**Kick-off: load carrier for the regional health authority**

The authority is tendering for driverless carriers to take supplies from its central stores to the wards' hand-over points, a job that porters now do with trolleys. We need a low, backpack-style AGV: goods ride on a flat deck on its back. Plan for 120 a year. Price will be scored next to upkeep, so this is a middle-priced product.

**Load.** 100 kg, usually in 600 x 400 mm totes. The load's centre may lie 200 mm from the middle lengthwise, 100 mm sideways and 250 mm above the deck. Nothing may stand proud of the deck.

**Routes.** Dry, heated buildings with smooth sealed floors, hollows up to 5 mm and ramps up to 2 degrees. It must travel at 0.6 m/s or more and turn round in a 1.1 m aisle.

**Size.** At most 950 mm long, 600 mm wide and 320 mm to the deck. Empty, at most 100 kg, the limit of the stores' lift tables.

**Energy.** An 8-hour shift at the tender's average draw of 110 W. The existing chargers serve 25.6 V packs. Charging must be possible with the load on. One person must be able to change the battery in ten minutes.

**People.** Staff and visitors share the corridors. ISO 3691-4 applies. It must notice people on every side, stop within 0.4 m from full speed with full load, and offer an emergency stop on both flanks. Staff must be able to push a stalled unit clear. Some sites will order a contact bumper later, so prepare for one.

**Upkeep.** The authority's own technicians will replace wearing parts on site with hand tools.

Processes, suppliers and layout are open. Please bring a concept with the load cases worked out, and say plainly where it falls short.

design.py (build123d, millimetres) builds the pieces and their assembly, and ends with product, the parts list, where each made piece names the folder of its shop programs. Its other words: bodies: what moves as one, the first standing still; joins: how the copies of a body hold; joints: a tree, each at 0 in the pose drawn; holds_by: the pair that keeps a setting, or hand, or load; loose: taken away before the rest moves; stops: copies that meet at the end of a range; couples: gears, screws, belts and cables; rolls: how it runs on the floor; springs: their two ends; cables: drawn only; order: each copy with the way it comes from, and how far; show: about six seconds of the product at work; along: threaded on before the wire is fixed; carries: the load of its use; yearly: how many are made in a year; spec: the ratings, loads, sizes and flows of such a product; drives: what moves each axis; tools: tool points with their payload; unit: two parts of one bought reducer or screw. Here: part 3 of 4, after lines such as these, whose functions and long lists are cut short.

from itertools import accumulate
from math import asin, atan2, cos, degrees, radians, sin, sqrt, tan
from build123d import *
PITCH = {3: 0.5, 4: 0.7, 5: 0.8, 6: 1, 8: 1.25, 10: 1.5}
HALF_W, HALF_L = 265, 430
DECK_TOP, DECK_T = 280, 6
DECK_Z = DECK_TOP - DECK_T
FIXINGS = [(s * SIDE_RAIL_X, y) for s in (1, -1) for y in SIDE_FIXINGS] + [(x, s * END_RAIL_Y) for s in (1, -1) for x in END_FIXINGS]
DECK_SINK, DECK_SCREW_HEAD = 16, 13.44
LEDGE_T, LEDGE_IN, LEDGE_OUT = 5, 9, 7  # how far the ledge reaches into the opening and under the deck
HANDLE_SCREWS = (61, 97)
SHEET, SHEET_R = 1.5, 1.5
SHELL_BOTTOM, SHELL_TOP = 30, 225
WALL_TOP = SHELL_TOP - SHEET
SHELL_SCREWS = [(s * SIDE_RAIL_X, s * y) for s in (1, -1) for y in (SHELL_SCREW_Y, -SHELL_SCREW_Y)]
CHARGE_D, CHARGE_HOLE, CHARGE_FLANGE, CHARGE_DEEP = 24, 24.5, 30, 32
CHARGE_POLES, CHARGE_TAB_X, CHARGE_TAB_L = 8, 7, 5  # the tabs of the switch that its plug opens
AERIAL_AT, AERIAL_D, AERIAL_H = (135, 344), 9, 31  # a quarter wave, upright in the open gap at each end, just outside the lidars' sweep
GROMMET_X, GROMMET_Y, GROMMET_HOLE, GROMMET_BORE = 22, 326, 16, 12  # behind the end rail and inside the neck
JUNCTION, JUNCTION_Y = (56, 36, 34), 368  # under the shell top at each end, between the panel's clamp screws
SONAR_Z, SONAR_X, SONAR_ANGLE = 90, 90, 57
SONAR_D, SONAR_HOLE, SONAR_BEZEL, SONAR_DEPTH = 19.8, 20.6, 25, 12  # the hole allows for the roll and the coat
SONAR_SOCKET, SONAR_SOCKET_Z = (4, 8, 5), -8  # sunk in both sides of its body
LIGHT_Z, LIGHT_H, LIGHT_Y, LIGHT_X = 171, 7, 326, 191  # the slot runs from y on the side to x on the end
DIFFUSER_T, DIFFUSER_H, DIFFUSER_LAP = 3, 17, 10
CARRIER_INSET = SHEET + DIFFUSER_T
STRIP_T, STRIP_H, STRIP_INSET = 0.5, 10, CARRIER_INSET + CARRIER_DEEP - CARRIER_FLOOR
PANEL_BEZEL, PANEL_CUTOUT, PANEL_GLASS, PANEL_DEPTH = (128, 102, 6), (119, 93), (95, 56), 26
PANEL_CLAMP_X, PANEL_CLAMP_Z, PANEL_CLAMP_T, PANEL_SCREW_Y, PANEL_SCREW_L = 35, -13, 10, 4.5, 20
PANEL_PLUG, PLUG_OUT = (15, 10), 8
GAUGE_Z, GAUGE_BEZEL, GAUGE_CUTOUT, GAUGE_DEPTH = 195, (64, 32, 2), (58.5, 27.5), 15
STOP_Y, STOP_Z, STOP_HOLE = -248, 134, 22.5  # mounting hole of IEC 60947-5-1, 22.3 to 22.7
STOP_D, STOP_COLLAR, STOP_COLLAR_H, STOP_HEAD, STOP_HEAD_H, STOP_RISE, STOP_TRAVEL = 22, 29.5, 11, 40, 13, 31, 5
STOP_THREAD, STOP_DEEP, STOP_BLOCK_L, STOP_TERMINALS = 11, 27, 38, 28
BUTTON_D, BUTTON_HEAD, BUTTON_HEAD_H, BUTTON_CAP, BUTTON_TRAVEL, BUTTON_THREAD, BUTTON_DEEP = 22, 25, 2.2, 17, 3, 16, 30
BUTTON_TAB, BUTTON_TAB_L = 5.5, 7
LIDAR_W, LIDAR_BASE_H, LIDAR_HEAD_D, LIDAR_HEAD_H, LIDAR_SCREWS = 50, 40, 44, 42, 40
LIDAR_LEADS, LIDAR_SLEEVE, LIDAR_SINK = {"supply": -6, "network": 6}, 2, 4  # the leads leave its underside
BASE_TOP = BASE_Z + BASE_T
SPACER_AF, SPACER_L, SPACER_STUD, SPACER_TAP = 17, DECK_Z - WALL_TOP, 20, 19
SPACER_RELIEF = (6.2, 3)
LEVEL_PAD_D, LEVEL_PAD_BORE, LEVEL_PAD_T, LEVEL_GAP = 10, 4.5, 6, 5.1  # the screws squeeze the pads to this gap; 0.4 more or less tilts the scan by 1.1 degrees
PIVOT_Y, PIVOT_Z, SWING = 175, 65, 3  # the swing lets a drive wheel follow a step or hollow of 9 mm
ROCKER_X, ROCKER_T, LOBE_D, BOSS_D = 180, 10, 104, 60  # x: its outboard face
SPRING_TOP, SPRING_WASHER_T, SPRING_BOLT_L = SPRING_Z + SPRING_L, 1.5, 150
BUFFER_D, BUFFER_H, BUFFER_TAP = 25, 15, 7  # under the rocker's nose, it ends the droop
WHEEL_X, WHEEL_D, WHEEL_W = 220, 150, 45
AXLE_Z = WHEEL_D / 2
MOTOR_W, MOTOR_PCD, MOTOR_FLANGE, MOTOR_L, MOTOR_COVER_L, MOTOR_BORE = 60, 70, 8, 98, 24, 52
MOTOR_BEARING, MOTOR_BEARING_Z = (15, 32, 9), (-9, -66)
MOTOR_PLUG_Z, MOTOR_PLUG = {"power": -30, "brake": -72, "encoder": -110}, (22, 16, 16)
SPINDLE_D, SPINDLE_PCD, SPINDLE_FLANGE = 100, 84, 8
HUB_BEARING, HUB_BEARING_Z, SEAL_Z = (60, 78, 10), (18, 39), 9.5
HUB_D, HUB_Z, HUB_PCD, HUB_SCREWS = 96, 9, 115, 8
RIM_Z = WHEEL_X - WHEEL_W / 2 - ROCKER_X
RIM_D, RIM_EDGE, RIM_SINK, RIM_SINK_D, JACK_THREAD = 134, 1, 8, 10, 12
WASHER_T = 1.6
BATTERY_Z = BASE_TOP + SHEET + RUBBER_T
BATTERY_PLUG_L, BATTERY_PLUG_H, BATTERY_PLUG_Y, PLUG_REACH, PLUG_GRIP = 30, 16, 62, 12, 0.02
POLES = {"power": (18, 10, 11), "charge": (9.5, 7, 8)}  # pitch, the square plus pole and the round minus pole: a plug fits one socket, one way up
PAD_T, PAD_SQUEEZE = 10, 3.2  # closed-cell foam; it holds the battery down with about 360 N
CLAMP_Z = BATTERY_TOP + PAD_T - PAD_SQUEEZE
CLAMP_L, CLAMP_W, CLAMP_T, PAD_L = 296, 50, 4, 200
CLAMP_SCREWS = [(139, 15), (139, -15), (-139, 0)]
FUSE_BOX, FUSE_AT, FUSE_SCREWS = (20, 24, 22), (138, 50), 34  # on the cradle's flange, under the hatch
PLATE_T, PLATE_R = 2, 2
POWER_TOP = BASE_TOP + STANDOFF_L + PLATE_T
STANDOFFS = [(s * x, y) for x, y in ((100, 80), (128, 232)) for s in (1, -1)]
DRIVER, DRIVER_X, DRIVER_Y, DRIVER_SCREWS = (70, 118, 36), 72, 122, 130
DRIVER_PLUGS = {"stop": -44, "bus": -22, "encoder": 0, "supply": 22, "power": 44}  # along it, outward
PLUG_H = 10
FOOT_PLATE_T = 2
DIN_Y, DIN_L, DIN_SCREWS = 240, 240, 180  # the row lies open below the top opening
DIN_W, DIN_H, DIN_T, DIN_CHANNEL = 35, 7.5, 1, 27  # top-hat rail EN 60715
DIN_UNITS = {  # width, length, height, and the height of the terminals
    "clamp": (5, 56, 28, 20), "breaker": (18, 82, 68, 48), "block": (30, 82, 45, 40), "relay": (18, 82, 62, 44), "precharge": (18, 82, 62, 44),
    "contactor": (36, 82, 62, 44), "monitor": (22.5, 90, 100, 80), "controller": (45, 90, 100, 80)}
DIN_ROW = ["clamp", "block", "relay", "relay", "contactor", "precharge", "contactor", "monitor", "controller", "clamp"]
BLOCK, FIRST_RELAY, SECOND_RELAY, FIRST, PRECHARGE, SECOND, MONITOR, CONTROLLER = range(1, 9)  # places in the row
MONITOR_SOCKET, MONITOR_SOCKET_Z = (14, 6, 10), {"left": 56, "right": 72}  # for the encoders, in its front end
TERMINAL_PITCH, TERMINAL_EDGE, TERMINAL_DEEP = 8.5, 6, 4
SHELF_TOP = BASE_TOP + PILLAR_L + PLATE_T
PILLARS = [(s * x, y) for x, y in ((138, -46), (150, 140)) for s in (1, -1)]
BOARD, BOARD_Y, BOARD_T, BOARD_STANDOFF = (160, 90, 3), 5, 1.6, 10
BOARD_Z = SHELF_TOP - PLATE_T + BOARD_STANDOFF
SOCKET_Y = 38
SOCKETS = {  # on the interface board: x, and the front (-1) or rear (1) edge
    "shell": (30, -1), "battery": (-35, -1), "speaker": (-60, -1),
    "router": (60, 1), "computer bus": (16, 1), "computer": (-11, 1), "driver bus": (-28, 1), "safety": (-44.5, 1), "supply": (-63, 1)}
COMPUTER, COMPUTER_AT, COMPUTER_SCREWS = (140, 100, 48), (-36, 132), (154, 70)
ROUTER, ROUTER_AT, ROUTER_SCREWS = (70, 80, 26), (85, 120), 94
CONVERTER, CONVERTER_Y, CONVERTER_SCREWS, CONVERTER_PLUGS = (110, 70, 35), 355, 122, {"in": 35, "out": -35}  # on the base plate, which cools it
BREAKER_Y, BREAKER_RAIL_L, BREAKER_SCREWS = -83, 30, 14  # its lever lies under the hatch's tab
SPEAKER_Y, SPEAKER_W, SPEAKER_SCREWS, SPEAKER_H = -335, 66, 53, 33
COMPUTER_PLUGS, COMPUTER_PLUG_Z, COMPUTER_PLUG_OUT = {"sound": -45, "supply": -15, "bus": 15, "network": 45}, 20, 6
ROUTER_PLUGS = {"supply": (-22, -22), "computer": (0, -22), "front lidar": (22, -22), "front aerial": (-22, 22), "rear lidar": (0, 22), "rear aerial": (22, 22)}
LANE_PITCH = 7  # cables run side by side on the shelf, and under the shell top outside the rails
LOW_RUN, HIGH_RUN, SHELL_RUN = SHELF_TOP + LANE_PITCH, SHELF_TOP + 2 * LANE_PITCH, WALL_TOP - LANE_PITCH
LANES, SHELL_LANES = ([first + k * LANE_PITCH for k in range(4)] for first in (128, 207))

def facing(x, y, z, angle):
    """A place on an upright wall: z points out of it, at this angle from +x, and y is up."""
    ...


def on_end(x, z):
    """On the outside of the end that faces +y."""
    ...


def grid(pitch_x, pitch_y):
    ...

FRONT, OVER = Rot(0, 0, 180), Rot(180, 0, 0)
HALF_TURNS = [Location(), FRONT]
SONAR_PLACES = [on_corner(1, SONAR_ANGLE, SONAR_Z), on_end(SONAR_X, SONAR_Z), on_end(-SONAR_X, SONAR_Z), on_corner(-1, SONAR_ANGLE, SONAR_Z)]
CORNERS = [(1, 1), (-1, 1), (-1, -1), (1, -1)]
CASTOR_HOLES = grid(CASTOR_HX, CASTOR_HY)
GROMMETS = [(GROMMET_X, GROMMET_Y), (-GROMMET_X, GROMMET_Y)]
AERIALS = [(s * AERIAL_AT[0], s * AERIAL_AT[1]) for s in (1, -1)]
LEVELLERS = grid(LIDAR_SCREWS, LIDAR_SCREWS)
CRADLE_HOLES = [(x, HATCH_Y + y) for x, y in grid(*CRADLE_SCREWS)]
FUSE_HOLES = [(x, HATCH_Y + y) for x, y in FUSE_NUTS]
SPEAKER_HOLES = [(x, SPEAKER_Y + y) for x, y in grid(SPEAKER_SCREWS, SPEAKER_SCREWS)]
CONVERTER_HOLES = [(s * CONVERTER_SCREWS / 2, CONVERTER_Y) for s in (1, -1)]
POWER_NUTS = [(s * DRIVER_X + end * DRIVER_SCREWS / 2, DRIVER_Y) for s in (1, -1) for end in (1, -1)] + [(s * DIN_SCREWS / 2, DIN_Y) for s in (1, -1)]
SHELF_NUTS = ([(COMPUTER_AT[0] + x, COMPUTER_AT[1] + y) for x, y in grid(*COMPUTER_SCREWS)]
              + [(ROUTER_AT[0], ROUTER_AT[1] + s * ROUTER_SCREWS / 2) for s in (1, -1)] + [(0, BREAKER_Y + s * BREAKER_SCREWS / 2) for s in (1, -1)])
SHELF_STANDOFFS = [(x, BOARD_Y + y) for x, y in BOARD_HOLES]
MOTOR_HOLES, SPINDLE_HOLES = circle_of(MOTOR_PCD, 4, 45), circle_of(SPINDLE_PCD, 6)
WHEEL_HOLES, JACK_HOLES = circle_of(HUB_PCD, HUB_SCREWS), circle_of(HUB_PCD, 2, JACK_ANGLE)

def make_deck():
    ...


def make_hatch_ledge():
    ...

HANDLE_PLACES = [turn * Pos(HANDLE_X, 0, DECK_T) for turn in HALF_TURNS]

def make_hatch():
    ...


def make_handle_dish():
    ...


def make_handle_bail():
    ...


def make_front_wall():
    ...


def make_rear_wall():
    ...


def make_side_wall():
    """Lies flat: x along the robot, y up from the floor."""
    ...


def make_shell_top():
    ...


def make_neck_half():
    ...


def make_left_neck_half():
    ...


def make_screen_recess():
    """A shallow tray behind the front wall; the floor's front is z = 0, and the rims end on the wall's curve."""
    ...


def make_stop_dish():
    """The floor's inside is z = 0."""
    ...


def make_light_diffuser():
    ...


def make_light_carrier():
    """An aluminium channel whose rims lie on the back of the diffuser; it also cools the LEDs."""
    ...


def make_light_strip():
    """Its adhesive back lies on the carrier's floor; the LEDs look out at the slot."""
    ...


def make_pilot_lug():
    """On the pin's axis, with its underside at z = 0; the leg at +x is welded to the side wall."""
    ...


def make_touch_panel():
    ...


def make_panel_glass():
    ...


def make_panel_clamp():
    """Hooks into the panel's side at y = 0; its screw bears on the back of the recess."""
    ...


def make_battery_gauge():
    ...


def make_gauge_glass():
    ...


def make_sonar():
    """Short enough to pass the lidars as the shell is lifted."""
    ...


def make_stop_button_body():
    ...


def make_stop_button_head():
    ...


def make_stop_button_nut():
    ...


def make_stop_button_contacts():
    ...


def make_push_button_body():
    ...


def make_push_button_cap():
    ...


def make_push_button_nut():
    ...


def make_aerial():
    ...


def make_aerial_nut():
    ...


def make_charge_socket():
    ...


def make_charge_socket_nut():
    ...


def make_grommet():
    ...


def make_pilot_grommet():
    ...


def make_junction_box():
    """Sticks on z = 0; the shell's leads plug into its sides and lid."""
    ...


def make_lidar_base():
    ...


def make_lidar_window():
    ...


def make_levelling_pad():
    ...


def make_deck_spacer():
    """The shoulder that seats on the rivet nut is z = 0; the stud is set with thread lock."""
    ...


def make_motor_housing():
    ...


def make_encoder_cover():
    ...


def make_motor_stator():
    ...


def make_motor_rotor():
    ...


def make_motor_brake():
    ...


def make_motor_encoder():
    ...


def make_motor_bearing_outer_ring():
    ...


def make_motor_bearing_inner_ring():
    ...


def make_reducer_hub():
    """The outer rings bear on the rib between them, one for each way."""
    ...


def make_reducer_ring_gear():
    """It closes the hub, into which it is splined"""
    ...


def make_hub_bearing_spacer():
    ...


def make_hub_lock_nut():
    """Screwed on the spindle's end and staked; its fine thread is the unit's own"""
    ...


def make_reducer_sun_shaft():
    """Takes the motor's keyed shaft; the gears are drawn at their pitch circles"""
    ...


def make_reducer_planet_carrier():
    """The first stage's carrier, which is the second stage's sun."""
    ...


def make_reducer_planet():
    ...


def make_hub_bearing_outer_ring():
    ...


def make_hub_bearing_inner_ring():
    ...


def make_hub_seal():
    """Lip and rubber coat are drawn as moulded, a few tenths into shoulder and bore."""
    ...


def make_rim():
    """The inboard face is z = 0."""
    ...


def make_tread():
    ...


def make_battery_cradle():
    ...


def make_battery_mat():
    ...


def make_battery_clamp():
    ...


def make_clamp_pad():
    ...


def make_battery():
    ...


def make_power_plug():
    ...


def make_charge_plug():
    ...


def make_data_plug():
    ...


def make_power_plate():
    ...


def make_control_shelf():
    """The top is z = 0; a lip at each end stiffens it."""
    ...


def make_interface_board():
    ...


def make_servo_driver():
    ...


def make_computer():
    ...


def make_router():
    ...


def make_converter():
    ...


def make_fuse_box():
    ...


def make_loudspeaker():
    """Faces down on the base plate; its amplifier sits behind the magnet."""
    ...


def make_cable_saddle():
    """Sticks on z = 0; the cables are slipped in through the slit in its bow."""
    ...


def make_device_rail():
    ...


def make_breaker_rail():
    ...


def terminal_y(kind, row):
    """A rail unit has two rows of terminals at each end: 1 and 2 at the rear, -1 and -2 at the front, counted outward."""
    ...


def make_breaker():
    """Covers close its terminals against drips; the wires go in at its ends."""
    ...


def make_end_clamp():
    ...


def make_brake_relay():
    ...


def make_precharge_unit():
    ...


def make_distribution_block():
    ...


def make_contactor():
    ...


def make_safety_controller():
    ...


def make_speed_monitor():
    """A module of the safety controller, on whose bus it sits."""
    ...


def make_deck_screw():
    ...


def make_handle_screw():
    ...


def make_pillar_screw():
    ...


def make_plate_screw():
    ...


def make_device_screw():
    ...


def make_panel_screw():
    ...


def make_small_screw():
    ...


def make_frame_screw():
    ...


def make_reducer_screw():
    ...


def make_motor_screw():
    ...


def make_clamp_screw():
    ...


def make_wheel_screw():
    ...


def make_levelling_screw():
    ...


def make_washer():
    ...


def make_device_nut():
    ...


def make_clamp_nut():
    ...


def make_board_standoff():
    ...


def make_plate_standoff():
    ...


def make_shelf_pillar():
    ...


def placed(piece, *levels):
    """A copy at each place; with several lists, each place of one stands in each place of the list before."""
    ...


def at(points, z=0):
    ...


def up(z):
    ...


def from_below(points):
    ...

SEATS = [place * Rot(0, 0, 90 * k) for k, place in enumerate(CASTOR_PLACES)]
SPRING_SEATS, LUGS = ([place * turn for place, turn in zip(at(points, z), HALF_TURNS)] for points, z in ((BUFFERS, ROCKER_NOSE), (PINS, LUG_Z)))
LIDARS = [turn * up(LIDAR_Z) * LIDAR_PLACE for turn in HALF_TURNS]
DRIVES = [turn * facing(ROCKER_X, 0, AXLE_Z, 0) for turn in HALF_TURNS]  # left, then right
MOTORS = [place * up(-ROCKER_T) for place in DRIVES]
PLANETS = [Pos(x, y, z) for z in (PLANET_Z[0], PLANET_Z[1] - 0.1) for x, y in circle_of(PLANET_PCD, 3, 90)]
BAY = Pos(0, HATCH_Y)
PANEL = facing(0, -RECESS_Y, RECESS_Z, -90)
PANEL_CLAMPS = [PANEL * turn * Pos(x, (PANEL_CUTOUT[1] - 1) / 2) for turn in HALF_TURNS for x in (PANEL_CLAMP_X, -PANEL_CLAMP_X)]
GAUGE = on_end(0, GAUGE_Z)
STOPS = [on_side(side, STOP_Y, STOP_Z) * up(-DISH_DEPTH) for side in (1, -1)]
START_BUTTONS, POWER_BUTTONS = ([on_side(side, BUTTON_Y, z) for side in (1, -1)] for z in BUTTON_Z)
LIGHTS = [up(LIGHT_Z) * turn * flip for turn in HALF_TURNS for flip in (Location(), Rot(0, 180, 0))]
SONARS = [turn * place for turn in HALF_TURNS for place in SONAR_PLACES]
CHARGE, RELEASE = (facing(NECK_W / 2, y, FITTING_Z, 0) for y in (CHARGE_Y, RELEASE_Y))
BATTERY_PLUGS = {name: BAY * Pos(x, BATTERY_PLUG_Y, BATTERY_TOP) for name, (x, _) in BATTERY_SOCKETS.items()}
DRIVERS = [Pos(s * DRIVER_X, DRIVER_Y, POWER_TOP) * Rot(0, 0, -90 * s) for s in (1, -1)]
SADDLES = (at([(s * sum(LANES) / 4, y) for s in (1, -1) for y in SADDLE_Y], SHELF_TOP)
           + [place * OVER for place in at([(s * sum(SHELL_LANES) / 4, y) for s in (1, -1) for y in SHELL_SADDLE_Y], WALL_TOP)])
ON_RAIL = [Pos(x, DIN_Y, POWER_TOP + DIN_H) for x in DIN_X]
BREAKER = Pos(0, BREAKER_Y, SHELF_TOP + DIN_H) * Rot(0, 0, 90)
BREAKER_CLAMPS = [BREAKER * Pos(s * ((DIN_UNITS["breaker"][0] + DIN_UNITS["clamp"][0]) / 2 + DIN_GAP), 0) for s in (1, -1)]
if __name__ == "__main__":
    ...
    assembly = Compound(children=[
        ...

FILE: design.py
        *placed(make_reducer_hub(), DRIVES),  # Reducer hub
        *placed(make_reducer_ring_gear(), DRIVES),  # Reducer ring gear
        *placed(make_reducer_sun_shaft(), DRIVES),  # Reducer sun shaft
        *placed(make_reducer_planet_carrier(), DRIVES),  # Reducer planet carrier
        *placed(make_reducer_planet(), DRIVES, PLANETS),  # Reducer planet
        *placed(make_hub_bearing_outer_ring(), DRIVES, [up(z) for z in HUB_BEARING_Z]),  # Hub bearing outer ring
        *placed(make_hub_bearing_inner_ring(), DRIVES, [up(z) for z in HUB_BEARING_Z]),  # Hub bearing inner ring
        *placed(make_hub_bearing_spacer(), DRIVES, up(HUB_BEARING_Z[0] + HUB_BEARING[2])),  # Hub bearing spacer
        *placed(make_hub_lock_nut(), DRIVES, up(HUB_BEARING_Z[1] + HUB_BEARING[2])),  # Hub lock nut
        *placed(make_hub_seal(), DRIVES, up(SEAL_Z)),  # Hub seal
        *placed(make_reducer_screw(), MOTORS, at(SPINDLE_HOLES), OVER),  # Reducer screw, thread lock
        *placed(make_motor_housing(), MOTORS),  # Motor housing
        *placed(make_motor_stator(), MOTORS),  # Motor stator
        *placed(make_motor_rotor(), MOTORS),  # Motor rotor
        *placed(make_motor_bearing_outer_ring(), MOTORS, [up(z) for z in MOTOR_BEARING_Z]),  # Motor bearing outer ring
        *placed(make_motor_bearing_inner_ring(), MOTORS, [up(z) for z in MOTOR_BEARING_Z]),  # Motor bearing inner ring
        *placed(make_motor_brake(), MOTORS),  # Motor brake
        *placed(make_motor_encoder(), MOTORS),  # Motor encoder
        *placed(make_encoder_cover(), MOTORS, up(-MOTOR_L)),  # Encoder cover
        *placed(make_motor_screw(), MOTORS, at(MOTOR_HOLES, -MOTOR_FLANGE), OVER),  # Motor screw, thread lock
        *placed(make_rim(), DRIVES, up(RIM_Z)),  # Rim
        *placed(make_tread(), DRIVES, up(RIM_Z)),  # Tread
        *placed(make_wheel_screw(), DRIVES, at(WHEEL_HOLES, RIM_Z + WHEEL_W - RIM_SINK)),  # Wheel screw, thread lock
        BAY * up(BASE_TOP) * make_battery_cradle(),  # Battery cradle-1
        *placed(make_clamp_nut(), BAY, at(CLAMP_SCREWS, CLAMP_Z - SHEET), OVER),  # Clamp nut
        BAY * up(BASE_TOP + SHEET) * make_battery_mat(),  # Battery mat-1
        BAY * up(BATTERY_Z) * make_battery(),  # Battery-1
        BATTERY_PLUGS["power"] * make_power_plug(),  # Power plug-1
        BATTERY_PLUGS["charge"] * make_charge_plug(),  # Charge plug-1
        BATTERY_PLUGS["data"] * make_data_plug(),  # Data plug-1

        BAY * Pos(*FUSE_AT, CLAMP_Z) * make_fuse_box(),  # Fuse box-1
        BAY * up(CLAMP_Z - PAD_T) * make_clamp_pad(),  # Clamp pad-1
        BAY * up(CLAMP_Z) * make_battery_clamp(),  # Battery clamp-1
        *placed(make_clamp_screw(), BAY, at(CLAMP_SCREWS, CLAMP_Z + CLAMP_T)),  # Clamp screw, nylon patch
        Pos(0, SPEAKER_Y, BASE_TOP) * make_loudspeaker(),  # Loudspeaker-1
        Pos(0, CONVERTER_Y, BASE_TOP) * make_converter(),  # Converter-1
        *placed(make_plate_standoff(), at(STANDOFFS, BASE_TOP)),  # Plate standoff
        up(POWER_TOP - PLATE_T) * make_power_plate(),  # Power plate-1
        *placed(make_servo_driver(), DRIVERS),  # Servo driver
        Pos(0, DIN_Y, POWER_TOP) * make_device_rail(),  # Device rail-1
        ON_RAIL[BLOCK] * make_distribution_block(),  # Distribution block-1
        *placed(make_brake_relay(), [ON_RAIL[FIRST_RELAY], ON_RAIL[SECOND_RELAY]]),  # Brake relay
        *placed(make_contactor(), [ON_RAIL[FIRST], ON_RAIL[SECOND]]),  # Contactor
        ON_RAIL[PRECHARGE] * make_precharge_unit(),  # Precharge unit-1
        ON_RAIL[MONITOR] * make_speed_monitor(),  # Speed monitor-1
        ON_RAIL[CONTROLLER] * make_safety_controller(),  # Safety controller-1
        *placed(make_shelf_pillar(), at(PILLARS, BASE_TOP)),  # Shelf pillar
        up(SHELF_TOP) * make_control_shelf(),  # Control shelf-1
        *placed(make_device_nut(), at(POWER_NUTS, POWER_TOP - PLATE_T) + at(SHELF_NUTS, SHELF_TOP - PLATE_T) + at(FUSE_HOLES, CLAMP_Z - SHEET), OVER),  # Device nut
        *placed(make_board_standoff(), at(SHELF_STANDOFFS, SHELF_TOP - PLATE_T)),  # Board standoff
        Pos(0, BOARD_Y, BOARD_Z) * make_interface_board(),  # Interface board-1
        *placed(make_small_screw(), at(SHELF_STANDOFFS, BOARD_Z + BOARD_T)),  # Board screw, nylon patch
        Pos(*COMPUTER_AT, SHELF_TOP) * make_computer(),  # Computer-1
        Pos(*ROUTER_AT, SHELF_TOP) * make_router(),  # Wireless router-1
        BREAKER * up(-DIN_H) * make_breaker_rail(),  # Breaker rail-1
        BREAKER * make_breaker(),  # Breaker-1
        *placed(make_end_clamp(), [ON_RAIL[0], ON_RAIL[-1], *BREAKER_CLAMPS]),  # End clamp
        *placed(make_device_screw(), at(POWER_NUTS[:4], POWER_TOP + FOOT_PLATE_T) + at(POWER_NUTS[4:], POWER_TOP + DIN_T)
                + at(SHELF_NUTS[:6], SHELF_TOP + FOOT_PLATE_T) + at(SHELF_NUTS[6:], SHELF_TOP + DIN_T) + from_below(STANDOFFS)
                + at(FUSE_HOLES, CLAMP_Z + FOOT_PLATE_T)),  # Device screw, nylon patch
        *placed(make_plate_screw(), at(CRADLE_HOLES, BASE_TOP + SHEET) + at(SPEAKER_HOLES, BASE_TOP + FOOT_PLATE_T) + at(STANDOFFS, POWER_TOP)
                + at(CONVERTER_HOLES, BASE_TOP + FOOT_PLATE_T)),  # Plate screw, thread lock
        *placed(make_pillar_screw(), from_below(PILLARS) + at(PILLARS, SHELF_TOP)),  # Pillar screw, thread lock
        *placed(make_cable_saddle(), SADDLES),  # Cable saddle
        *placed(make_levelling_pad(), LIDARS, at(LEVELLERS, -LEVEL_GAP)),  # Levelling pad
        *placed(make_lidar_base(), LIDARS),  # Lidar base
        *placed(make_lidar_window(), LIDARS),  # Lidar window
        *placed(make_levelling_screw(), LIDARS, at(LEVELLERS, LIDAR_BASE_H - LIDAR_SINK)),  # Levelling screw, nylon patch
        up(WALL_TOP) * make_shell_top(),  # Shell top-1
        FRONT * make_front_wall(),  # Front wall-1
        Location() * make_rear_wall(),  # Rear wall-1
        *placed(make_side_wall(), [facing(x, 0, 0, 0) for x in (HALF_W - SHEET, -HALF_W)]),  # Side wall
        up(SHELL_TOP) * FRONT * make_neck_half(),  # Neck half-1
        up(SHELL_TOP) * make_left_neck_half(),  # Left neck half-1
        PANEL * make_screen_recess(),  # Screen recess-1
        *placed(make_stop_dish(), STOPS),  # Stop dish
        *placed(make_pilot_lug(), LUGS),  # Pilot lug
        *placed(make_pilot_grommet(), LUGS, up(SHEET)),  # Pilot grommet
        PANEL * make_touch_panel(),  # Touch panel-1
        PANEL * make_panel_glass(),  # Panel glass-1
        *placed(make_panel_clamp(), PANEL_CLAMPS),  # Panel clamp
        *placed(make_panel_screw(), PANEL_CLAMPS, Pos(0, PANEL_SCREW_Y, -SHEET - PANEL_SCREW_L), OVER),  # Panel screw
        GAUGE * make_battery_gauge(),  # Battery gauge-1
        GAUGE * make_gauge_glass(),  # Gauge glass-1
        *placed(make_stop_button_body(), STOPS),  # Stop button body
        *placed(make_stop_button_head(), STOPS),  # Stop button head
        *placed(make_stop_button_nut(), STOPS),  # Stop button nut
        *placed(make_stop_button_contacts(), STOPS),  # Stop button contacts
        *placed(make_push_button_body(), START_BUTTONS + POWER_BUTTONS),  # Push button body
        *placed(make_push_button_cap(), START_BUTTONS),  # Start button cap
        *placed(make_push_button_cap(), POWER_BUTTONS),  # Power button cap
        *placed(make_push_button_nut(), START_BUTTONS + POWER_BUTTONS),  # Push button nut
        *placed(make_light_diffuser(), LIGHTS),  # Light diffuser
        *placed(make_light_carrier(), LIGHTS),  # Light carrier
        *placed(make_light_strip(), LIGHTS),  # Light strip
        *placed(make_aerial(), at(AERIALS, SHELL_TOP)),  # Aerial
        *placed(make_aerial_nut(), at(AERIALS, WALL_TOP), OVER),  # Aerial nut
        *placed(make_sonar(), SONARS),  # Sonar
        CHARGE * make_charge_socket(),  # Charge socket-1
        CHARGE * make_charge_socket_nut(),  # Charge socket nut-1
        RELEASE * make_push_button_body(),  # Release switch-1
        RELEASE * make_push_button_cap(),  # Release button-1
        RELEASE * make_push_button_nut(),  # Release switch nut-1
        *placed(make_grommet(), at(GROMMETS, SHELL_TOP)),  # Grommet
        *placed(make_junction_box(), HALF_TURNS, Pos(0, JUNCTION_Y, WALL_TOP), OVER),  # Junction box
        *placed(make_washer(), at(SHELL_SCREWS, SHELL_TOP)),  # Washer
        *placed(make_frame_screw(), at(SHELL_SCREWS, SHELL_TOP + WASHER_T)),  # Shell screw, thread lock
        *placed(make_deck_spacer(), at(FIXINGS, WALL_TOP)),  # Deck spacer
        up(DECK_Z) * make_deck(),  # Deck-1
        BAY * up(DECK_Z - LEDGE_T) * make_hatch_ledge(),  # Hatch ledge-1
        *placed(make_deck_screw(), at(FIXINGS, DECK_TOP - (DECK_SINK - DECK_SCREW_HEAD) / 2)),  # Deck screw, thread lock
        BAY * up(DECK_Z) * make_hatch(),  # Hatch-1
        *placed(make_handle_dish(), BAY * up(DECK_Z), HANDLE_PLACES),  # Handle dish
        *placed(make_handle_bail(), BAY * up(DECK_Z), HANDLE_PLACES),  # Handle bail
        *placed(make_handle_screw(), BAY * up(DECK_Z), HANDLE_PLACES, at(grid(*HANDLE_SCREWS))),  # Handle screw, thread lock
    ])


# ---------------------------------------------------------------- the product

YELLOW, BLACK, ZINC = "#f2cf1d paint", "#0b0b0d paint", "zinc steel"
S235, DC01, RUBBER = "mild steel S235", "steel DC01", "rubber NBR"
MOTOR = "servo motor 24 V 200 W, 60 mm flange, 0.64 N m, 3000 rpm, with 1.3 N m brake and 2500 line encoder"
REDUCER = "planetary hub reducer 30:1, two stages, 40 N m, 3 kN wheel load"
CASTOR = "heavy-duty swivel castor, top plate 76 x 76, 75 x 32 polyurethane 95 A with a crowned tread, 130 kg"
HANDLE = "recessed folding handle 108 x 72, zinc alloy"
TOUCH_PANEL = "touch panel 4.3 inch, 24 V 7 W, with clamps"
GAUGE_UNIT = "battery gauge, snap-in panel meter 24 V, RS-485"
STOP_BUTTON = "short-body emergency stop button, 22 mm hole, flat 40 mm mushroom, twist release, 2 NC, 27 deep"
PUSH_BUTTON = "metal push button with a lit lens, 22 mm hole, momentary, 24 V 5 A"
LIDAR = "lidar scanner 270 degrees, 10 m, 24 V 4 W, Ethernet, 16 field sets on four select inputs, two outputs for the protective field and one for the slowing field"
WHEEL = "drive wheel 150 x 45, polyurethane 92 A cast on an aluminium rim and ground, bore 96, 300 kg"
CHARGE_SOCKET = "panel charge socket 30 A, keyed, two sunk poles, with a two-pole break contact that the plug opens, 24 mm hole"
RELEASE_SWITCH = "metal push button, 22 mm hole, momentary, 1 NO + 1 NC, 24 V 5 A"
SIDES = {"left": 1, "right": -1}
PLUS_Z, MINUS_Z = [0, 0, 1], [0, 0, -1]


def made(folder, material, finish, **more):
    return {"folder": folder, "material": material, "finish": finish, **more}


def bought(name, material, finish, grams, **more):
    return {"bought": name, "material": material, "finish": finish, "grams": grams, **more}


def thread(size, start, end, male=False, pitch=None):
    return {"male": male, "d": size, "pitch": pitch or PITCH[size], "from": list(start), "to": list(end)}


def tapped(size, points, start, end):
    return [thread(size, (x, y, start), (x, y, end)) for x, y in points]


def copies(name, count, first=1):
    return [f"{name}-{first + k}" for k in range(count)]


def share(name, count, n):
    """The copies that belong to the n-th of several like groups, counted from 1."""
    return copies(name, count, (n - 1) * count + 1)


def put(names, way=PLUS_Z, travel=60, **more):
    return {"put": [names] if isinstance(names, str) else names, "from": list(way), "travel": travel, **more}


def built_aside(name, steps, way=PLUS_Z, travel=60, path=None):
    return [{"group": name, "steps": steps}, {"put": [f"@{name}"], "path": path} if path else put(f"@{name}", way, travel)]


def out_of(place, sign=1):
    return list(Plane(place).z_dir * sign)


def motor_parts(n):
    return [f"{name}-{n}" for name in ("Motor housing", "Motor stator", "Motor brake", "Motor encoder", "Encoder cover")] + share("Motor bearing outer ring", 2, n)


def rotor_parts(n):
    return [f"Motor rotor-{n}"] + share("Motor bearing inner ring", 2, n)


def drive_bodies(side, n):
    planets = share("Reducer planet", 6, n)  # each also spins on its pin
    return {
        f"{side} rocker": [*[f"{name}-{n}" for name in ("Rocker", "Spring seat", "Pivot sleeve", "Reducer spindle", "Hub bearing spacer", "Hub lock nut")],
                           *share("Sleeve screw, thread lock", 4, n), *share("Bush", 2, n), *share("Reducer screw, thread lock", 6, n),
                           *share("Hub bearing inner ring", 2, n), *planets[:3], *motor_parts(n), *share("Motor screw, thread lock", 4, n)],
        f"{side} wheel": [f"Reducer hub-{n}", f"Reducer ring gear-{n}", f"Hub seal-{n}", *share("Hub bearing outer ring", 2, n), f"Rim-{n}", f"Tread-{n}",
                          *share("Wheel screw, thread lock", HUB_SCREWS, n)],
        f"{side} rotor": [*rotor_parts(n), f"Reducer sun shaft-{n}"],
        f"{side} planet carrier": [f"Reducer planet carrier-{n}", *planets[3:]]}


def drive_joints(side, sign):
    """The floor sets the rocker's angle: on a level one it stands at 0."""
    axle = {"type": "hinge", "on": f"{side} rocker", "at": [sign * WHEEL_X, 0, AXLE_Z], "axis": [1, 0, 0]}
    return [{"name": f"{side} rocker", "type": "hinge", "on": "chassis", "moves": f"{side} rocker", "at": [sign * WHEEL_X, PIVOT_Y, PIVOT_Z], "axis": [1, 0, 0], "range": [-SWING, SWING],
             "holds_by": "load"},
            *[{"name": f"{side} {part}", "moves": f"{side} {part}", **axle} for part in ("wheel", "rotor", "planet carrier")]]


def drive_steps(side, sign, n):
    out, inward = [sign, 0, 0], [-sign, 0, 0]
    reducer = [f"{name}-{n}" for name in ("Reducer spindle", "Reducer hub", "Reducer ring gear", "Reducer sun shaft", "Reducer planet carrier", "Hub seal", "Hub bearing spacer", "Hub lock nut")]
    reducer += share("Reducer planet", 6, n) + share("Hub bearing outer ring", 2, n) + share("Hub bearing inner ring", 2, n)
    sleeve = [put(f"Pivot sleeve-{n}"), put(f"Bush-{2 * n - 1}", inward, 30), put(f"Bush-{2 * n}", out, 30)]
    steps = [put(f"Rocker-{n}"), put(f"Spring seat-{n}", PLUS_Z, 20), *built_aside(f"{side} sleeve", sleeve, out, 30), put(share("Sleeve screw, thread lock", 4, n), out),
             put(reducer, out), put(share("Reducer screw, thread lock", 6, n), inward, 25),
             put(motor_parts(n) + rotor_parts(n), inward), put(share("Motor screw, thread lock", 4, n), inward, 130)]
    return [*built_aside(f"{side} drive", steps, out, 240), put(f"End washer-{n}", out, 30), put(f"Pivot screw, thread lock-{n}", out, 40),
            put(f"Spring bolt, thread lock-{n}", MINUS_Z, SPRING_BOLT_L + 5), *[put(f"{name}-{n}", PLUS_Z, 100) for name in ("Spring", "Bump stop", "Spring cap washer", "Spring nut")],
            put([f"Rim-{n}", f"Tread-{n}"], out, 80), put(share("Wheel screw, thread lock", HUB_SCREWS, n), out)]


def shell_steps():
    """The shell is fitted, wired and tested on the bench."""
    steps = [put("Shell top-1"), *[put(name, MINUS_Z) for name in ("Front wall-1", "Rear wall-1", "Side wall-1", "Side wall-2")], put("Neck half-1"), put("Left neck half-1"),
             put("Screen recess-1", [0, 1, 0], 30), put("Stop dish-1", [-1, 0, 0]), put("Stop dish-2", [1, 0, 0]), put(copies("Pilot lug", 2), MINUS_Z, 40),
             put(copies("Grommet", 2)), put(copies("Pilot grommet", 2), MINUS_Z, 20), put(copies("Junction box", 2), MINUS_Z, 200),
             {"put": copies("Cable saddle", 6, 5), "path": [[0, 0, -30], [0, 20, 0], [0, 0, -170]]},
             put(["Touch panel-1", "Panel glass-1"], [0, -1, 0]),
             *[{"put": share("Panel clamp", 2, n), "path": [[0, 0, way], [0, 60, 0], [0, 0, -200]]} for n, way in ((1, 4), (2, -4))],
             {"put": copies("Panel screw", 4), "path": [[0, 40, 0], [0, 0, -200]]},
             put(["Battery gauge-1", "Gauge glass-1"], [0, 1, 0], 30), put(copies("Aerial", 2), PLUS_Z, 20), put(copies("Aerial nut", 2), MINUS_Z, 20),
             put("Charge socket-1", [1, 0, 0], 80), put("Charge socket nut-1", [-1, 0, 0], 45), put(["Release switch-1", "Release button-1"], [1, 0, 0], 80),
             put("Release switch nut-1", [-1, 0, 0], 45),
             *[put(f"Sonar-{n}", out_of(place), 30) for n, place in enumerate(SONARS, 1)]]
    for n, sign in enumerate(SIDES.values(), 1):
        out, inward = [sign, 0, 0], [-sign, 0, 0]
        steps += [put([f"Stop button body-{n}", f"Stop button head-{n}"], out), put(f"Stop button nut-{n}", inward, 20), put(f"Stop button contacts-{n}", inward, 20),
                  put([f"Push button body-{n}", f"Start button cap-{n}"], out), put([f"Push button body-{n + 2}", f"Power button cap-{n}"], out),
                  put([f"Push button nut-{n}", f"Push button nut-{n + 2}"], inward, 45)]
    for n, (x, y) in enumerate(CORNERS, 1):
        light = [put(f"Light carrier-{n}"), *[put(f"{name}-{n}", [x, y, 0], 25) for name in ("Light strip", "Light diffuser")]]
        steps += built_aside(f"light {n}", light, [-x, -y, 0], 25)
    return steps


def castor_screw_steps():
    sides = [1 if (seat * Pos(hole)).position.X > seat.position.X else -1 for seat in SEATS for hole in CASTOR_HOLES]
    return [{"put": [f"Castor screw, thread lock-{n}" for n, side in enumerate(sides, 1) if side == way], "path": [[0, 0, -20], [12 * way, 0, 0], [0, 0, -80]]} for way in (1, -1)]


def push(name, body, place, rise, travel):
    return {"name": name, "type": "slide", "on": "chassis", "moves": body, "at": list((place * up(rise)).position), "axis": out_of(place, -1), "range": [0, travel]}


WALLS = ["Front wall-1", "Rear wall-1", "Side wall-1", "Side wall-2"]
END_WALL_AT = ["Rear wall-1", "Rear wall-1", "Front wall-1", "Front wall-1"]  # for each corner
RAIL_UNITS = ["Distribution block-1", *copies("Brake relay", 2), *copies("Contactor", 2), "Precharge unit-1", "Speed monitor-1", "Safety controller-1", *copies("End clamp", 2)]
PLUGS = ["Power plug-1", "Charge plug-1", "Data plug-1"]
BREAKER_UNITS = ["Breaker-1", *copies("End clamp", 2, 3)]

# ---------------------------------------------------------------- harness

RED, BLUE, DARK, GREY, GREEN, ORANGE = "red plastic", "blue plastic", "black rubber", "grey plastic", "#2f8f4e plastic", "#e8731a plastic"
AMBER, VIOLET = "#f0c419 plastic", "#7a3fa0 plastic"  # the stop circuit, and CAN
LEVELS = [LOW_RUN + 30 + k * LANE_PITCH for k in range(10)]  # where cables cross above the shelf
PORTS = [JUNCTION_Y + (k - 1.5) * LANE_PITCH for k in range(4)]  # in the junction boxes' sides


def cable(d, finish, *corners, starts_on="chassis"):
    """A cable along these corners, each rounded at four diameters where the legs allow it."""
    points = [Vector(*corner) for corner in corners]
    legs = [b - a for a, b in zip(points, points[1:])]
    ways = [leg.normalized() for leg in legs]
    turns = [0, *[tan(radians(a.get_angle(b)) / 2) for a, b in zip(ways, ways[1:])], 0]
    room = [0.99 * leg.length / (a + b or 1) for leg, a, b in zip(legs, turns, turns[1:])]
    through = [(points[0], ways[0])]
    for k in range(1, len(legs)):
        cut = turns[k] * min(4 * d, room[k - 1], room[k])
        through += [(points[k] - ways[k - 1] * cut, ways[k - 1]), (points[k] + ways[k] * cut, ways[k])]
    through.append((points[-1], ways[-1]))
    through = [a for a, b in zip(through[:-1], [None, *through]) if b is None or (a[0] - b[0]).length > 1] + through[-1:]
    if starts_on != "chassis":  # the whole first leg and its bend swing free
        del through[1]
    return {"d": d, "finish": finish, "through": [["chassis" if k else starts_on, list(point), list(way)] for k, (point, way) in enumerate(through)]}


def spot(place, x=0, y=0, z=0):
    return tuple((place * Pos(x, y, z)).position)


def turned(sign, *corners):
    """The same way at the other end of the robot, if sign is -1."""
    return [(sign * x, sign * y, z) for x, y, z in corners]


def rise(point, z):
    """Straight up out of a plug."""
    return [point, (*point[:2], z)]


def drop(point, z):
    return rise(point, z)[::-1]


def socket(name):
    return SOCKETS[name][0], BOARD_Y + SOCKETS[name][1] * SOCKET_Y, BOARD_Z + BOARD_T


def from_board(name, level, lane, run=LOW_RUN):
    """Up out of a socket, across to a lane, and down onto the shelf."""
    y, edge = socket(name)[1], SOCKETS[name][1]
    return [*rise(socket(name), LEVELS[level]), (lane, y, LEVELS[level]), (lane, y + edge * 70, run)]


def terminal(unit, column, row, z):
    """Down from this height into a terminal of a rail unit; the columns count from its middle toward +x."""
    kind = DIN_ROW[unit]
    return drop(spot(ON_RAIL[unit], column * TERMINAL_PITCH, terminal_y(kind, row), DIN_UNITS[kind][3] - TERMINAL_DEEP), z)


def link(d, finish, first, second, *between):
    return cable(d, finish, *first[::-1], *between, *second)


def arch(d, finish, z, first, second):
    return link(d, finish, terminal(*first, z), terminal(*second, z))


def from_lane(lane, way_in):
    """Off the end of a lane, and across to where a way in begins."""
    return [(lane, *way_in[0][1:]), *way_in]


def converter_plug(name, z):
    return drop((CONVERTER_PLUGS[name], CONVERTER_Y, BASE_TOP + CONVERTER[2] + PLUG_H), z)


def monitor_socket(side):
    return [spot(ON_RAIL[MONITOR], 0, -DIN_UNITS["monitor"][1] / 2 - out, MONITOR_SOCKET_Z[side]) for out in (22, -MONITOR_SOCKET[1] / 2)]


def driver_plug(sign, name, z, pole=0):
    return drop((sign * (DRIVER_X + DRIVER_PLUGS[name]), DRIVER_Y + 5 * pole, POWER_TOP + DRIVER[2] + PLUG_H), z)


def router_plug(name, z):
    return drop(spot(Pos(*ROUTER_AT, SHELF_TOP + ROUTER[2] + PLUG_H), *ROUTER_PLUGS[name]), z)


def computer_plug(name, z):
    x, y, height = spot(Pos(*COMPUTER_AT, SHELF_TOP), COMPUTER_PLUGS[name], -COMPUTER[1] / 2 - COMPUTER_PLUG_OUT, COMPUTER_PLUG_Z)
    return [*drop((x, y - 18, height), z), (x, y, height)]


def battery_lead(name, y, x=0):
    start = spot(BATTERY_PLUGS[name], x, BATTERY_PLUG_L / 2, BATTERY_PLUG_H / 2)
    return [start, (start[0], y, start[2])]


def lidar_lead(n, name, lane):
    start = spot(LIDARS[n], 0, LIDAR_LEADS[name], -LIDAR_SLEEVE)
    return [*rise(start, LOW_RUN), (lane, start[1], LOW_RUN)]


def behind(place, x, y, depth, out):
    """From so far behind a fitting to a point on its back."""
    return [spot(place, x, y, -depth - way) for way in (out, 0)]


def button_tab(place, row):
    return behind(place, 0, row * BUTTON_TAB, BUTTON_DEEP + BUTTON_TAB_L, 14)


def power_cables():
    line, load = ([spot(BREAKER, 0, end * (DIN_UNITS["breaker"][1] / 2 + way), 36) for way in (36, 0)] for end in (1, -1))
    pole = POLES["power"][0] / 2
    plus, minus, charge = battery_lead("power", -52, pole), battery_lead("power", -64, -pole), battery_lead("charge", -88)
    fuses = spot(BAY * Pos(*FUSE_AT, CLAMP_Z), 0, FUSE_BOX[1] / 2, FUSE_BOX[2] / 2)
    return [
        cable(4.5, RED, *plus, (line[0][0], *plus[1][1:]), *line),
        link(4.5, RED, load, from_lane(LANES[2], terminal(BLOCK, 1, 1, LOW_RUN)), (load[0][0], BREAKER_Y, LOW_RUN), (LANES[2], BREAKER_Y, LOW_RUN)),
        cable(4.5, DARK, *minus, (*minus[1][:2], LOW_RUN), (LANES[1], minus[1][1], LOW_RUN), *from_lane(LANES[1], terminal(BLOCK, 1, -1, LOW_RUN))),
        cable(7, DARK, *charge, *from_lane(charge[0][0], behind(CHARGE, -3, 0, CHARGE_DEEP, 10))[::2]),
        cable(5, GREY, fuses, (fuses[0], -95, fuses[2]), (LANES[0], -40, LOW_RUN), *from_lane(LANES[0], terminal(BLOCK, -1, -2, LOW_RUN))),
        arch(4.5, RED, 122, (BLOCK, -1, -1), (FIRST, 0.5, -1)), arch(4.5, RED, 120, (FIRST, 0.5, 2), (SECOND, -0.5, 2)), arch(4, RED, 110, (PRECHARGE, 0.5, 2), (SECOND, 0.5, 2)),
        *[link(4, finish, terminal(unit, column, -2, z), driver_plug(sign, "supply", z, pole), *between) for finish, unit, column, sign, pole, z, between in (
            (RED, SECOND, 1.5, 1, 1, 108, []), (RED, SECOND, -1.5, -1, 1, 113, [(-32, 178, 113)]), (DARK, BLOCK, 1, 1, -1, 116, []),
            (DARK, BLOCK, 0, -1, -1, 118, [(60, 175, 118), (-94, 150, 118)]))],
        arch(4, GREY, 110, (BLOCK, 0, 2), (FIRST_RELAY, -0.5, 2)), arch(4, GREY, 110, (FIRST_RELAY, 0.5, -1), (SECOND_RELAY, -0.5, -1)),
        link(5, GREY, terminal(BLOCK, 1, 2, 125), converter_plug("in", 125)),
        cable(5, GREY, *from_board("supply", 0, -LANES[0], HIGH_RUN), (-LANES[0], 230, HIGH_RUN), (-LANES[0], 270, 135), (-LANES[0], 305, 135), *converter_plug("out", 135))]


def motor_cables(side, sign):
    """The driver passes the encoder's tracks on to the speed monitor."""
    z = AXLE_Z + (MOTOR_W + MOTOR_PLUG[1]) / 2
    x = {name: sign * (ROCKER_X - ROCKER_T + depth) for name, depth in MOTOR_PLUG_Z.items()}
    relay, monitor = terminal(SECOND_RELAY, sign / 2, -2, 134), monitor_socket(side)
    ways = {"power": driver_plug(sign, "power", z + 8), "encoder": driver_plug(sign, "encoder", z, -1), "brake": [(x["brake"], 100, 134), (relay[0][0], 150, 134), *relay]}
    return [*[cable(d, finish, (x[name], MOTOR_PLUG[0] / 2, z), (x[name], bow, z), *ways[name], starts_on=f"{side} rocker")
              for name, d, finish, bow in (("power", 6, ORANGE, 70), ("brake", 4, DARK, 60), ("encoder", 5, GREEN, 70))],
            link(4, GREEN, driver_plug(sign, "encoder", monitor[0][2], 1), monitor)]


def stop_cables():
    """Everything that the safety controller reads or switches, except what comes in the shell's trunk."""
    stop = terminal(CONTROLLER, -2, -2, 144)
    switches = [(spot(CHARGE, CHARGE_TAB_X, 0, -CHARGE_DEEP - CHARGE_TAB_L), LANES[2], -1), (spot(RELEASE, 0, -BUTTON_TAB, -BUTTON_DEEP - BUTTON_TAB_L), LANES[1], -2)]
    return [
        *[arch(4, AMBER, 146 + k * LANE_PITCH, (CONTROLLER, 2 - k, 1), (unit, -0.5, 1)) for k, unit in enumerate((SECOND, PRECHARGE, FIRST, SECOND_RELAY, FIRST_RELAY))],
        link(4, AMBER, stop, driver_plug(-1, "stop", 108, 1), (-134, *stop[0][1:]), (-134, stop[0][1], 108), (-134, 160, 108), (-45, 160, 108)),
        link(4, AMBER, driver_plug(-1, "stop", 104, -1), driver_plug(1, "stop", 104, -1)),
        cable(6, AMBER, *lidar_lead(0, "supply", LANES[2]), (LANES[2], -220, LOW_RUN), (LANES[3], -150, LOW_RUN), *from_lane(LANES[3], terminal(CONTROLLER, 2, 2, LOW_RUN))),
        cable(6, AMBER, *lidar_lead(1, "supply", terminal(CONTROLLER, -2, 2, 0)[0][0]), *terminal(CONTROLLER, -2, 2, LOW_RUN)),
        cable(4, AMBER, *from_board("safety", 1, -LANES[1]), *from_lane(-LANES[1], terminal(CONTROLLER, -2, -1, LOW_RUN))),
        *[cable(4, AMBER, tab, *rise((lane, *tab[1:]), HIGH_RUN), *from_lane(lane, terminal(CONTROLLER, 2, row, HIGH_RUN))) for tab, lane, row in switches]]


def signal_cables():
    sound, data = computer_plug("sound", 0)[:0:-1], battery_lead("data", socket("battery")[1])
    return [
        # CAN, with the drivers' logic supply
        cable(4, VIOLET, *from_board("driver bus", 2, -LANES[2]), (-LANES[2], 205, LOW_RUN), (-LANES[2], 205, 103), (-LANES[2], 168, 103), (-75, 168, 103), *driver_plug(-1, "bus", 103, 1)),
        link(4, VIOLET, driver_plug(-1, "bus", 112, -1), driver_plug(1, "bus", 112, -1)),
        cable(4, VIOLET, *rise(socket("computer bus"), LEVELS[4]), *computer_plug("bus", LEVELS[4])),
        cable(4, VIOLET, *data, *drop(socket("battery"), data[0][2])),
        # computer, router and what hangs on them
        cable(4, GREY, *rise(socket("computer"), LEVELS[3]), *computer_plug("supply", LEVELS[3])),
        cable(4, GREY, *rise(socket("router"), LEVELS[2]), *router_plug("supply", LEVELS[2])),
        link(5, BLUE, router_plug("computer", LEVELS[5]), computer_plug("network", LEVELS[5])),
        cable(4, DARK, *sound, (-LANES[3], sound[1][1], LOW_RUN), (-LANES[3], -310, LOW_RUN), *drop((-12, SPEAKER_Y, BASE_TOP + SPEAKER_H), LOW_RUN)),
        cable(4, GREY, *from_board("speaker", 0, -LANES[2]), (-LANES[2], -298, LOW_RUN), *drop((12, SPEAKER_Y + 10, BASE_TOP + SPEAKER_H), LOW_RUN)),
        cable(5, BLUE, *lidar_lead(0, "network", LANES[3]), (LANES[3], -300, LOW_RUN), (LANES[3], -240, LEVELS[0]), (LANES[3], -20, LEVELS[0]), (LANES[3], 80, LEVELS[3]),
              *router_plug("front lidar", LEVELS[3])),
        cable(5, BLUE, *lidar_lead(1, "network", -LANES[2]), (-LANES[2], 275, LOW_RUN), (-LANES[2], 230, LEVELS[3]), (ROUTER_AT[0], 230, LEVELS[3]), *router_plug("rear lidar", LEVELS[3]))]

def end_cables(sign):
    """From one end's junction box to its sonars and corner lights, and along the side that has no lidar at this end to the stop and push buttons; sign is 1 at the rear."""
    n, side, low = (1 - sign) // 2, JUNCTION[0] / 2, WALL_TOP - JUNCTION[2] + LANE_PITCH
    sockets = [{way: [spot(place, way * x, 0, SONAR_SOCKET_Z) for x in (24, SONAR_D / 2 - SONAR_SOCKET[0])] for way in (1, -1)} for place in SONAR_PLACES]
    strip = [spot(on_end(LIGHT_X - DIFFUSER_LAP - way, LIGHT_Z), z=-(CARRIER_INSET + STRIP_INSET) / 2) for way in (20, 0)]
    feed = sockets[1][1][0][0]
    half = [[(side, PORTS[3], low), (feed, PORTS[3], low), (feed, PORTS[3], SONAR_Z), *sockets[1][1]], [*sockets[1][-1][::-1], *sockets[0][1]],
            [(side, PORTS[3], SHELL_RUN - LANE_PITCH), (110, PORTS[3], SHELL_RUN - LANE_PITCH), *strip]]
    block = (sign * SHELL_LANES[0], STOP_Y + sign * 5, STOP_Z + STOP_BLOCK_L / 2)
    start = button_tab(START_BUTTONS[n], 1)
    out = [turned(sign, (side, port, SHELL_RUN), (lane, port, SHELL_RUN)) for port, lane in zip(PORTS, SHELL_LANES)]
    return [*[cable(4, GREY, *turned(sign, *[(way * x, y, z) for x, y, z in corners])) for corners in half for way in (1, -1)],
            cable(5, AMBER, *out[0], *drop(block, SHELL_RUN)),
            cable(4, GREY, *out[1], (*start[0][:2], SHELL_RUN), *start),
            link(4, GREY, button_tab(START_BUTTONS[n], -1), button_tab(POWER_BUTTONS[n], 1))]


def shell_cables():
    """The shell's harness stays outside the rails, so that it lifts off with the shell; its trunks come up through the grommets and end in plugs."""
    side, front, lid = JUNCTION[0] / 2, JUNCTION_Y - JUNCTION[1] / 2, WALL_TOP - JUNCTION[2]
    low, under = lid + LANE_PITCH, SHELL_RUN - 2 * LANE_PITCH
    trunk_x, coax_x = GROMMET_X - 1.8, GROMMET_X + 4.2
    panel = behind(PANEL, *PANEL_PLUG, PANEL_DEPTH + PLUG_OUT, 18)
    round_lidar = [(-SHELL_LANES[2], 295), (-158, PORTS[0])]
    aerials = [rise((*place, SHELL_TOP - 10), under) for place in AERIALS]

    def trunk(x):
        return [(x, front, low), (x, GROMMET_Y, low), (x, GROMMET_Y, LEVELS[9])]

    def coax(x, y):
        return [(x, GROMMET_Y, under), (x, GROMMET_Y, LEVELS[7]), (x, y, LEVELS[7])]

    return [
        *end_cables(1), *end_cables(-1),
        link(5, GREY, panel, drop((*panel[0][:2], lid), panel[0][2])[1:]),
        cable(4, GREY, spot(GAUGE, z=-GAUGE_DEPTH - PLUG_OUT), (0, JUNCTION_Y + JUNCTION[1] / 2, GAUGE_Z)),
        cable(7, DARK, (-side, -PORTS[3], SHELL_RUN), (-SHELL_LANES[2], -PORTS[3], SHELL_RUN), *[(*place, SHELL_RUN) for place in round_lidar], (-side, PORTS[0], SHELL_RUN)),
        cable(7, DARK, *trunk(trunk_x), (trunk_x, 250, LEVELS[9]), *drop(socket("shell"), LEVELS[9])),
        cable(6, AMBER, *trunk(-trunk_x), (-trunk_x, 280, LEVELS[9]), *terminal(CONTROLLER, 0, -1, LEVELS[9])),
        cable(3, DARK, *aerials[0], *coax(coax_x, 270), *router_plug("rear aerial", LEVELS[7])),
        cable(3, DARK, *aerials[1], (-SHELL_LANES[3], -AERIAL_AT[1], under), (-SHELL_LANES[3], -290, SHELL_RUN), (-SHELL_LANES[3], 255, SHELL_RUN), (-SHELL_LANES[3], 288, under),
              (-190, GROMMET_Y, under), *coax(-coax_x, 240), *router_plug("front aerial", LEVELS[7]))]


product = {
    "name": "Load-carrying AGV, differential drive, 100 kg",
    "yearly": 120,
    "pieces": {
        "Deck": made("deck", S235, BLACK),
        "Hatch ledge": made("hatch_ledge", S235, BLACK),
        "Hatch": made("hatch", S235, BLACK),
        "Handle dish": bought(HANDLE, "zinc", "#d5d8dc paint", 190),
        "Handle bail": bought(HANDLE, "zinc", "#d5d8dc paint", 58),
        "Shell top": made("shell_top", DC01, YELLOW),
        "Front wall": made("front_wall", DC01, YELLOW),
        "Rear wall": made("rear_wall", DC01, YELLOW),
        "Side wall": made("side_wall", DC01, YELLOW),
        "Neck half": made("neck_half", DC01, YELLOW),
        "Left neck half": made("left_neck_half", DC01, YELLOW),
        "Screen recess": made("screen_recess", DC01, YELLOW),
        "Stop dish": made("stop_dish", DC01, YELLOW),
        "Light diffuser": made("light_diffuser", "acrylic", "#f1eee0 plastic"),
        "Light carrier": made("light_carrier", "aluminium 6063-T6", "aluminium"),
        "Pilot lug": made("pilot_lug", DC01, YELLOW),
        "Pilot grommet": bought("rubber grommet for a 18 mm hole, 18 x 14, 1.5 mm panel", "rubber", "black rubber", 1.56, flexible=True),
        "Light strip": bought("flexible RGB LED strip 24 V 2 W, 10 wide, self-adhesive", "silicone", "white plastic", 2),
        "Touch panel": bought(TOUCH_PANEL, "ABS", "black plastic", 200),
        "Panel glass": bought(TOUCH_PANEL, "PET", "#7f88b0 plastic", 30),
        "Panel clamp": bought(TOUCH_PANEL, ZINC, ZINC, 6, threads=tapped(4, [(0, PANEL_SCREW_Y)], PANEL_CLAMP_Z - PANEL_CLAMP_T / 2, PANEL_CLAMP_Z + PANEL_CLAMP_T / 2)),
        "Panel screw": {"bought": "ISO7380 M4x20"},
        "Battery gauge": bought(GAUGE_UNIT, "ABS", "black plastic", 22),
        "Gauge glass": bought(GAUGE_UNIT, "acrylic", "#5c6058 plastic", 1),
        "Sonar": bought("ultrasonic distance sensor, snap-in 20 mm, 12 deep, 24 V, RS-485", "ABS", "black plastic", 9),
        "Stop button body": bought(STOP_BUTTON, "PA6", "black plastic", 14, threads=[thread(STOP_D, (0, 0, -STOP_THREAD), (0, 0, -0.5), True, 1.5)]),
        "Stop button head": bought(STOP_BUTTON, "PA6", "#c8281e plastic", 14),
        "Stop button nut": bought(STOP_BUTTON, "PA6", "grey plastic", 4, threads=[thread(STOP_D, (0, 0, -SHEET - 6), (0, 0, -SHEET), pitch=1.5)]),
        "Stop button contacts": bought(STOP_BUTTON, "PA6", "grey plastic", 20),
        "Push button body": bought(PUSH_BUTTON, "stainless steel 304", "stainless steel", 29, threads=[thread(BUTTON_D, (0, 0, 0), (0, 0, -BUTTON_THREAD), True, 1)]),
        "Start button cap": bought(PUSH_BUTTON, "PC", "#3f62e0 plastic", 2),
        "Power button cap": bought(PUSH_BUTTON, "PC", "#ee3a32 plastic", 2),
        "Push button nut": bought(PUSH_BUTTON, "nickel brass", "nickel", 5, threads=[thread(BUTTON_D, (0, 0, -SHEET), (0, 0, -SHEET - 3), pitch=1)]),
        "Aerial": bought("Wi-Fi quarter-wave stub antenna, 31 high, M6 stud", "ABS", "black plastic", 6, threads=[thread(6, (0, 0, 0), (0, 0, -10), True)]),
        "Aerial nut": {"bought": "ISO4035 M6"},
        "Charge socket": bought(CHARGE_SOCKET, "PA6", "black plastic", 24, threads=[thread(CHARGE_D, (0, 0, 0), (0, 0, -12), True, 1)]),
        "Charge socket nut": bought(CHARGE_SOCKET, "PA6", "black plastic", 2, threads=[thread(CHARGE_D, (0, 0, -SHEET), (0, 0, -SHEET - 4), pitch=1)]),
        "Release switch": bought(RELEASE_SWITCH, "stainless steel 304", "stainless steel", 29, threads=[thread(BUTTON_D, (0, 0, 0), (0, 0, -BUTTON_THREAD), True, 1)]),
        "Release button": bought(RELEASE_SWITCH, "PC", "black plastic", 2),
        "Release switch nut": bought(RELEASE_SWITCH, "nickel brass", "nickel", 5, threads=[thread(BUTTON_D, (0, 0, -SHEET), (0, 0, -SHEET - 3), pitch=1)]),
        "Grommet": bought("rubber grommet for a 16 mm hole, 16 x 12, 1.5 mm panel", "rubber", "black rubber", 1.38, flexible=True),
        "Junction box": bought("junction box 56 x 36 x 34 with keyed sockets", "ABS", "grey plastic", 45),
        "Lidar base": bought(LIDAR, "aluminium A380", "black paint", 110),
        "Lidar window": bought(LIDAR, "PC", "#16140f plastic", 30),
        "Base plate": made("base_plate", S235, YELLOW),
        "Castor seat": made("castor_seat", S235, YELLOW),
        "Cross member": made("cross_member", S235, YELLOW),
        "Middle post": made("middle_post", S235, YELLOW),
        "Corner post": made("corner_post", S235, YELLOW),
        "End rail": made("end_rail", S235, YELLOW),
        "Side rail": made("side_rail", S235, YELLOW),
        "Lidar shelf": made("lidar_shelf", S235, YELLOW),
        "Pilot pin": made("pilot_pin", S235, YELLOW),
        "Pivot stand": made("pivot_stand", S235, YELLOW),
        "Levelling pad": made("levelling_pad", RUBBER, "black rubber"),
        "Deck spacer": made("deck_spacer", "free-cutting steel 11SMnPb30", ZINC, threads=[thread(8, (0, 0, -SPACER_RELIEF[1]), (0, 0, -SPACER_STUD), True), thread(6, (0, 0, SPACER_L), (0, 0, SPACER_L - SPACER_TAP))]),
        "Castor plate": bought(CASTOR, ZINC, ZINC, 185),
        "Castor fork": bought(CASTOR, ZINC, ZINC, 252),
        "Castor wheel": bought(CASTOR, "polyurethane", "#b8452a rubber", 126),
        "Rocker": made("rocker", S235, ZINC),
        "Spring seat": made("spring_seat", S235, ZINC),
        "Spring": made("spring", "spring steel", ZINC),
        "Bump stop": bought("hollow rubber buffer 20 x 50, bore 7.5, 70 A", "rubber NR", "black rubber", 16),
        "Pivot sleeve": made("pivot_sleeve", "free-cutting steel 11SMnPb30", ZINC),
        "Bush": bought("flanged composite bush 20 x 23 x 21.5, flange 30", "mild steel strip with sintered bronze and PTFE lining", "bronze", 19.62),
        "Pivot axle": made("pivot_axle", "steel C45", ZINC),
        "Keeper": made("keeper", S235, ZINC),
        "Buffer": bought("rubber buffer 25 x 15 with a bonded M6 nut plate", "rubber NR", "black rubber", 16, threads=tapped(6, [(0, 0)], 0, BUFFER_TAP)),
        "Motor housing": bought(MOTOR, "aluminium 6063-T6", "black paint", 340),
        "Motor stator": bought(MOTOR, "electrical steel M270-35A", "copper", 400),
        "Motor rotor": bought(MOTOR, "steel C45", "steel", 370),
        "Motor bearing outer ring": bought(MOTOR, "bearing steel", "ground steel", 20),
        "Motor bearing inner ring": bought(MOTOR, "bearing steel", "ground steel", 10),
        "Motor brake": bought(MOTOR, S235, ZINC, 300),
        "Motor encoder": bought(MOTOR, "FR4", "green plastic", 20),
        "Encoder cover": bought(MOTOR, "PA6", "black plastic", 50),
        "Reducer spindle": bought(REDUCER, "alloy steel 42CrMo4", "blackened steel", 1260, threads=tapped(6, SPINDLE_HOLES, 0, SPINDLE_FLANGE)),
        "Reducer hub": bought(REDUCER, "alloy steel 42CrMo4", "blackened steel", 1345, threads=tapped(5, WHEEL_HOLES, RIM_Z, HUB_Z)),
        "Reducer ring gear": bought(REDUCER, "alloy steel 42CrMo4", "blackened steel", 468),
        "Reducer sun shaft": bought(REDUCER, "case-hardening steel 16MnCr5", "ground steel", 108),
        "Reducer planet carrier": bought(REDUCER, "case-hardening steel 16MnCr5", "steel", 68),
        "Reducer planet": bought(REDUCER, "case-hardening steel 16MnCr5", "ground steel", 26),
        "Hub bearing outer ring": bought(REDUCER, "bearing steel", "ground steel", 60),
        "Hub bearing inner ring": bought(REDUCER, "bearing steel", "ground steel", 43),
        "Hub bearing spacer": bought(REDUCER, "steel C45", "ground steel", 34),
        "Hub lock nut": bought(REDUCER, "steel C45", "blackened steel", 18),
        "Hub seal": bought(REDUCER, RUBBER, "black rubber", 33),
        "Rim": bought(WHEEL, "aluminium 6061-T6", "aluminium", 793),
        "Tread": bought(WHEEL, "polyurethane", "#d9561f rubber", 184),
        "Battery cradle": made("battery_cradle", DC01, ZINC),
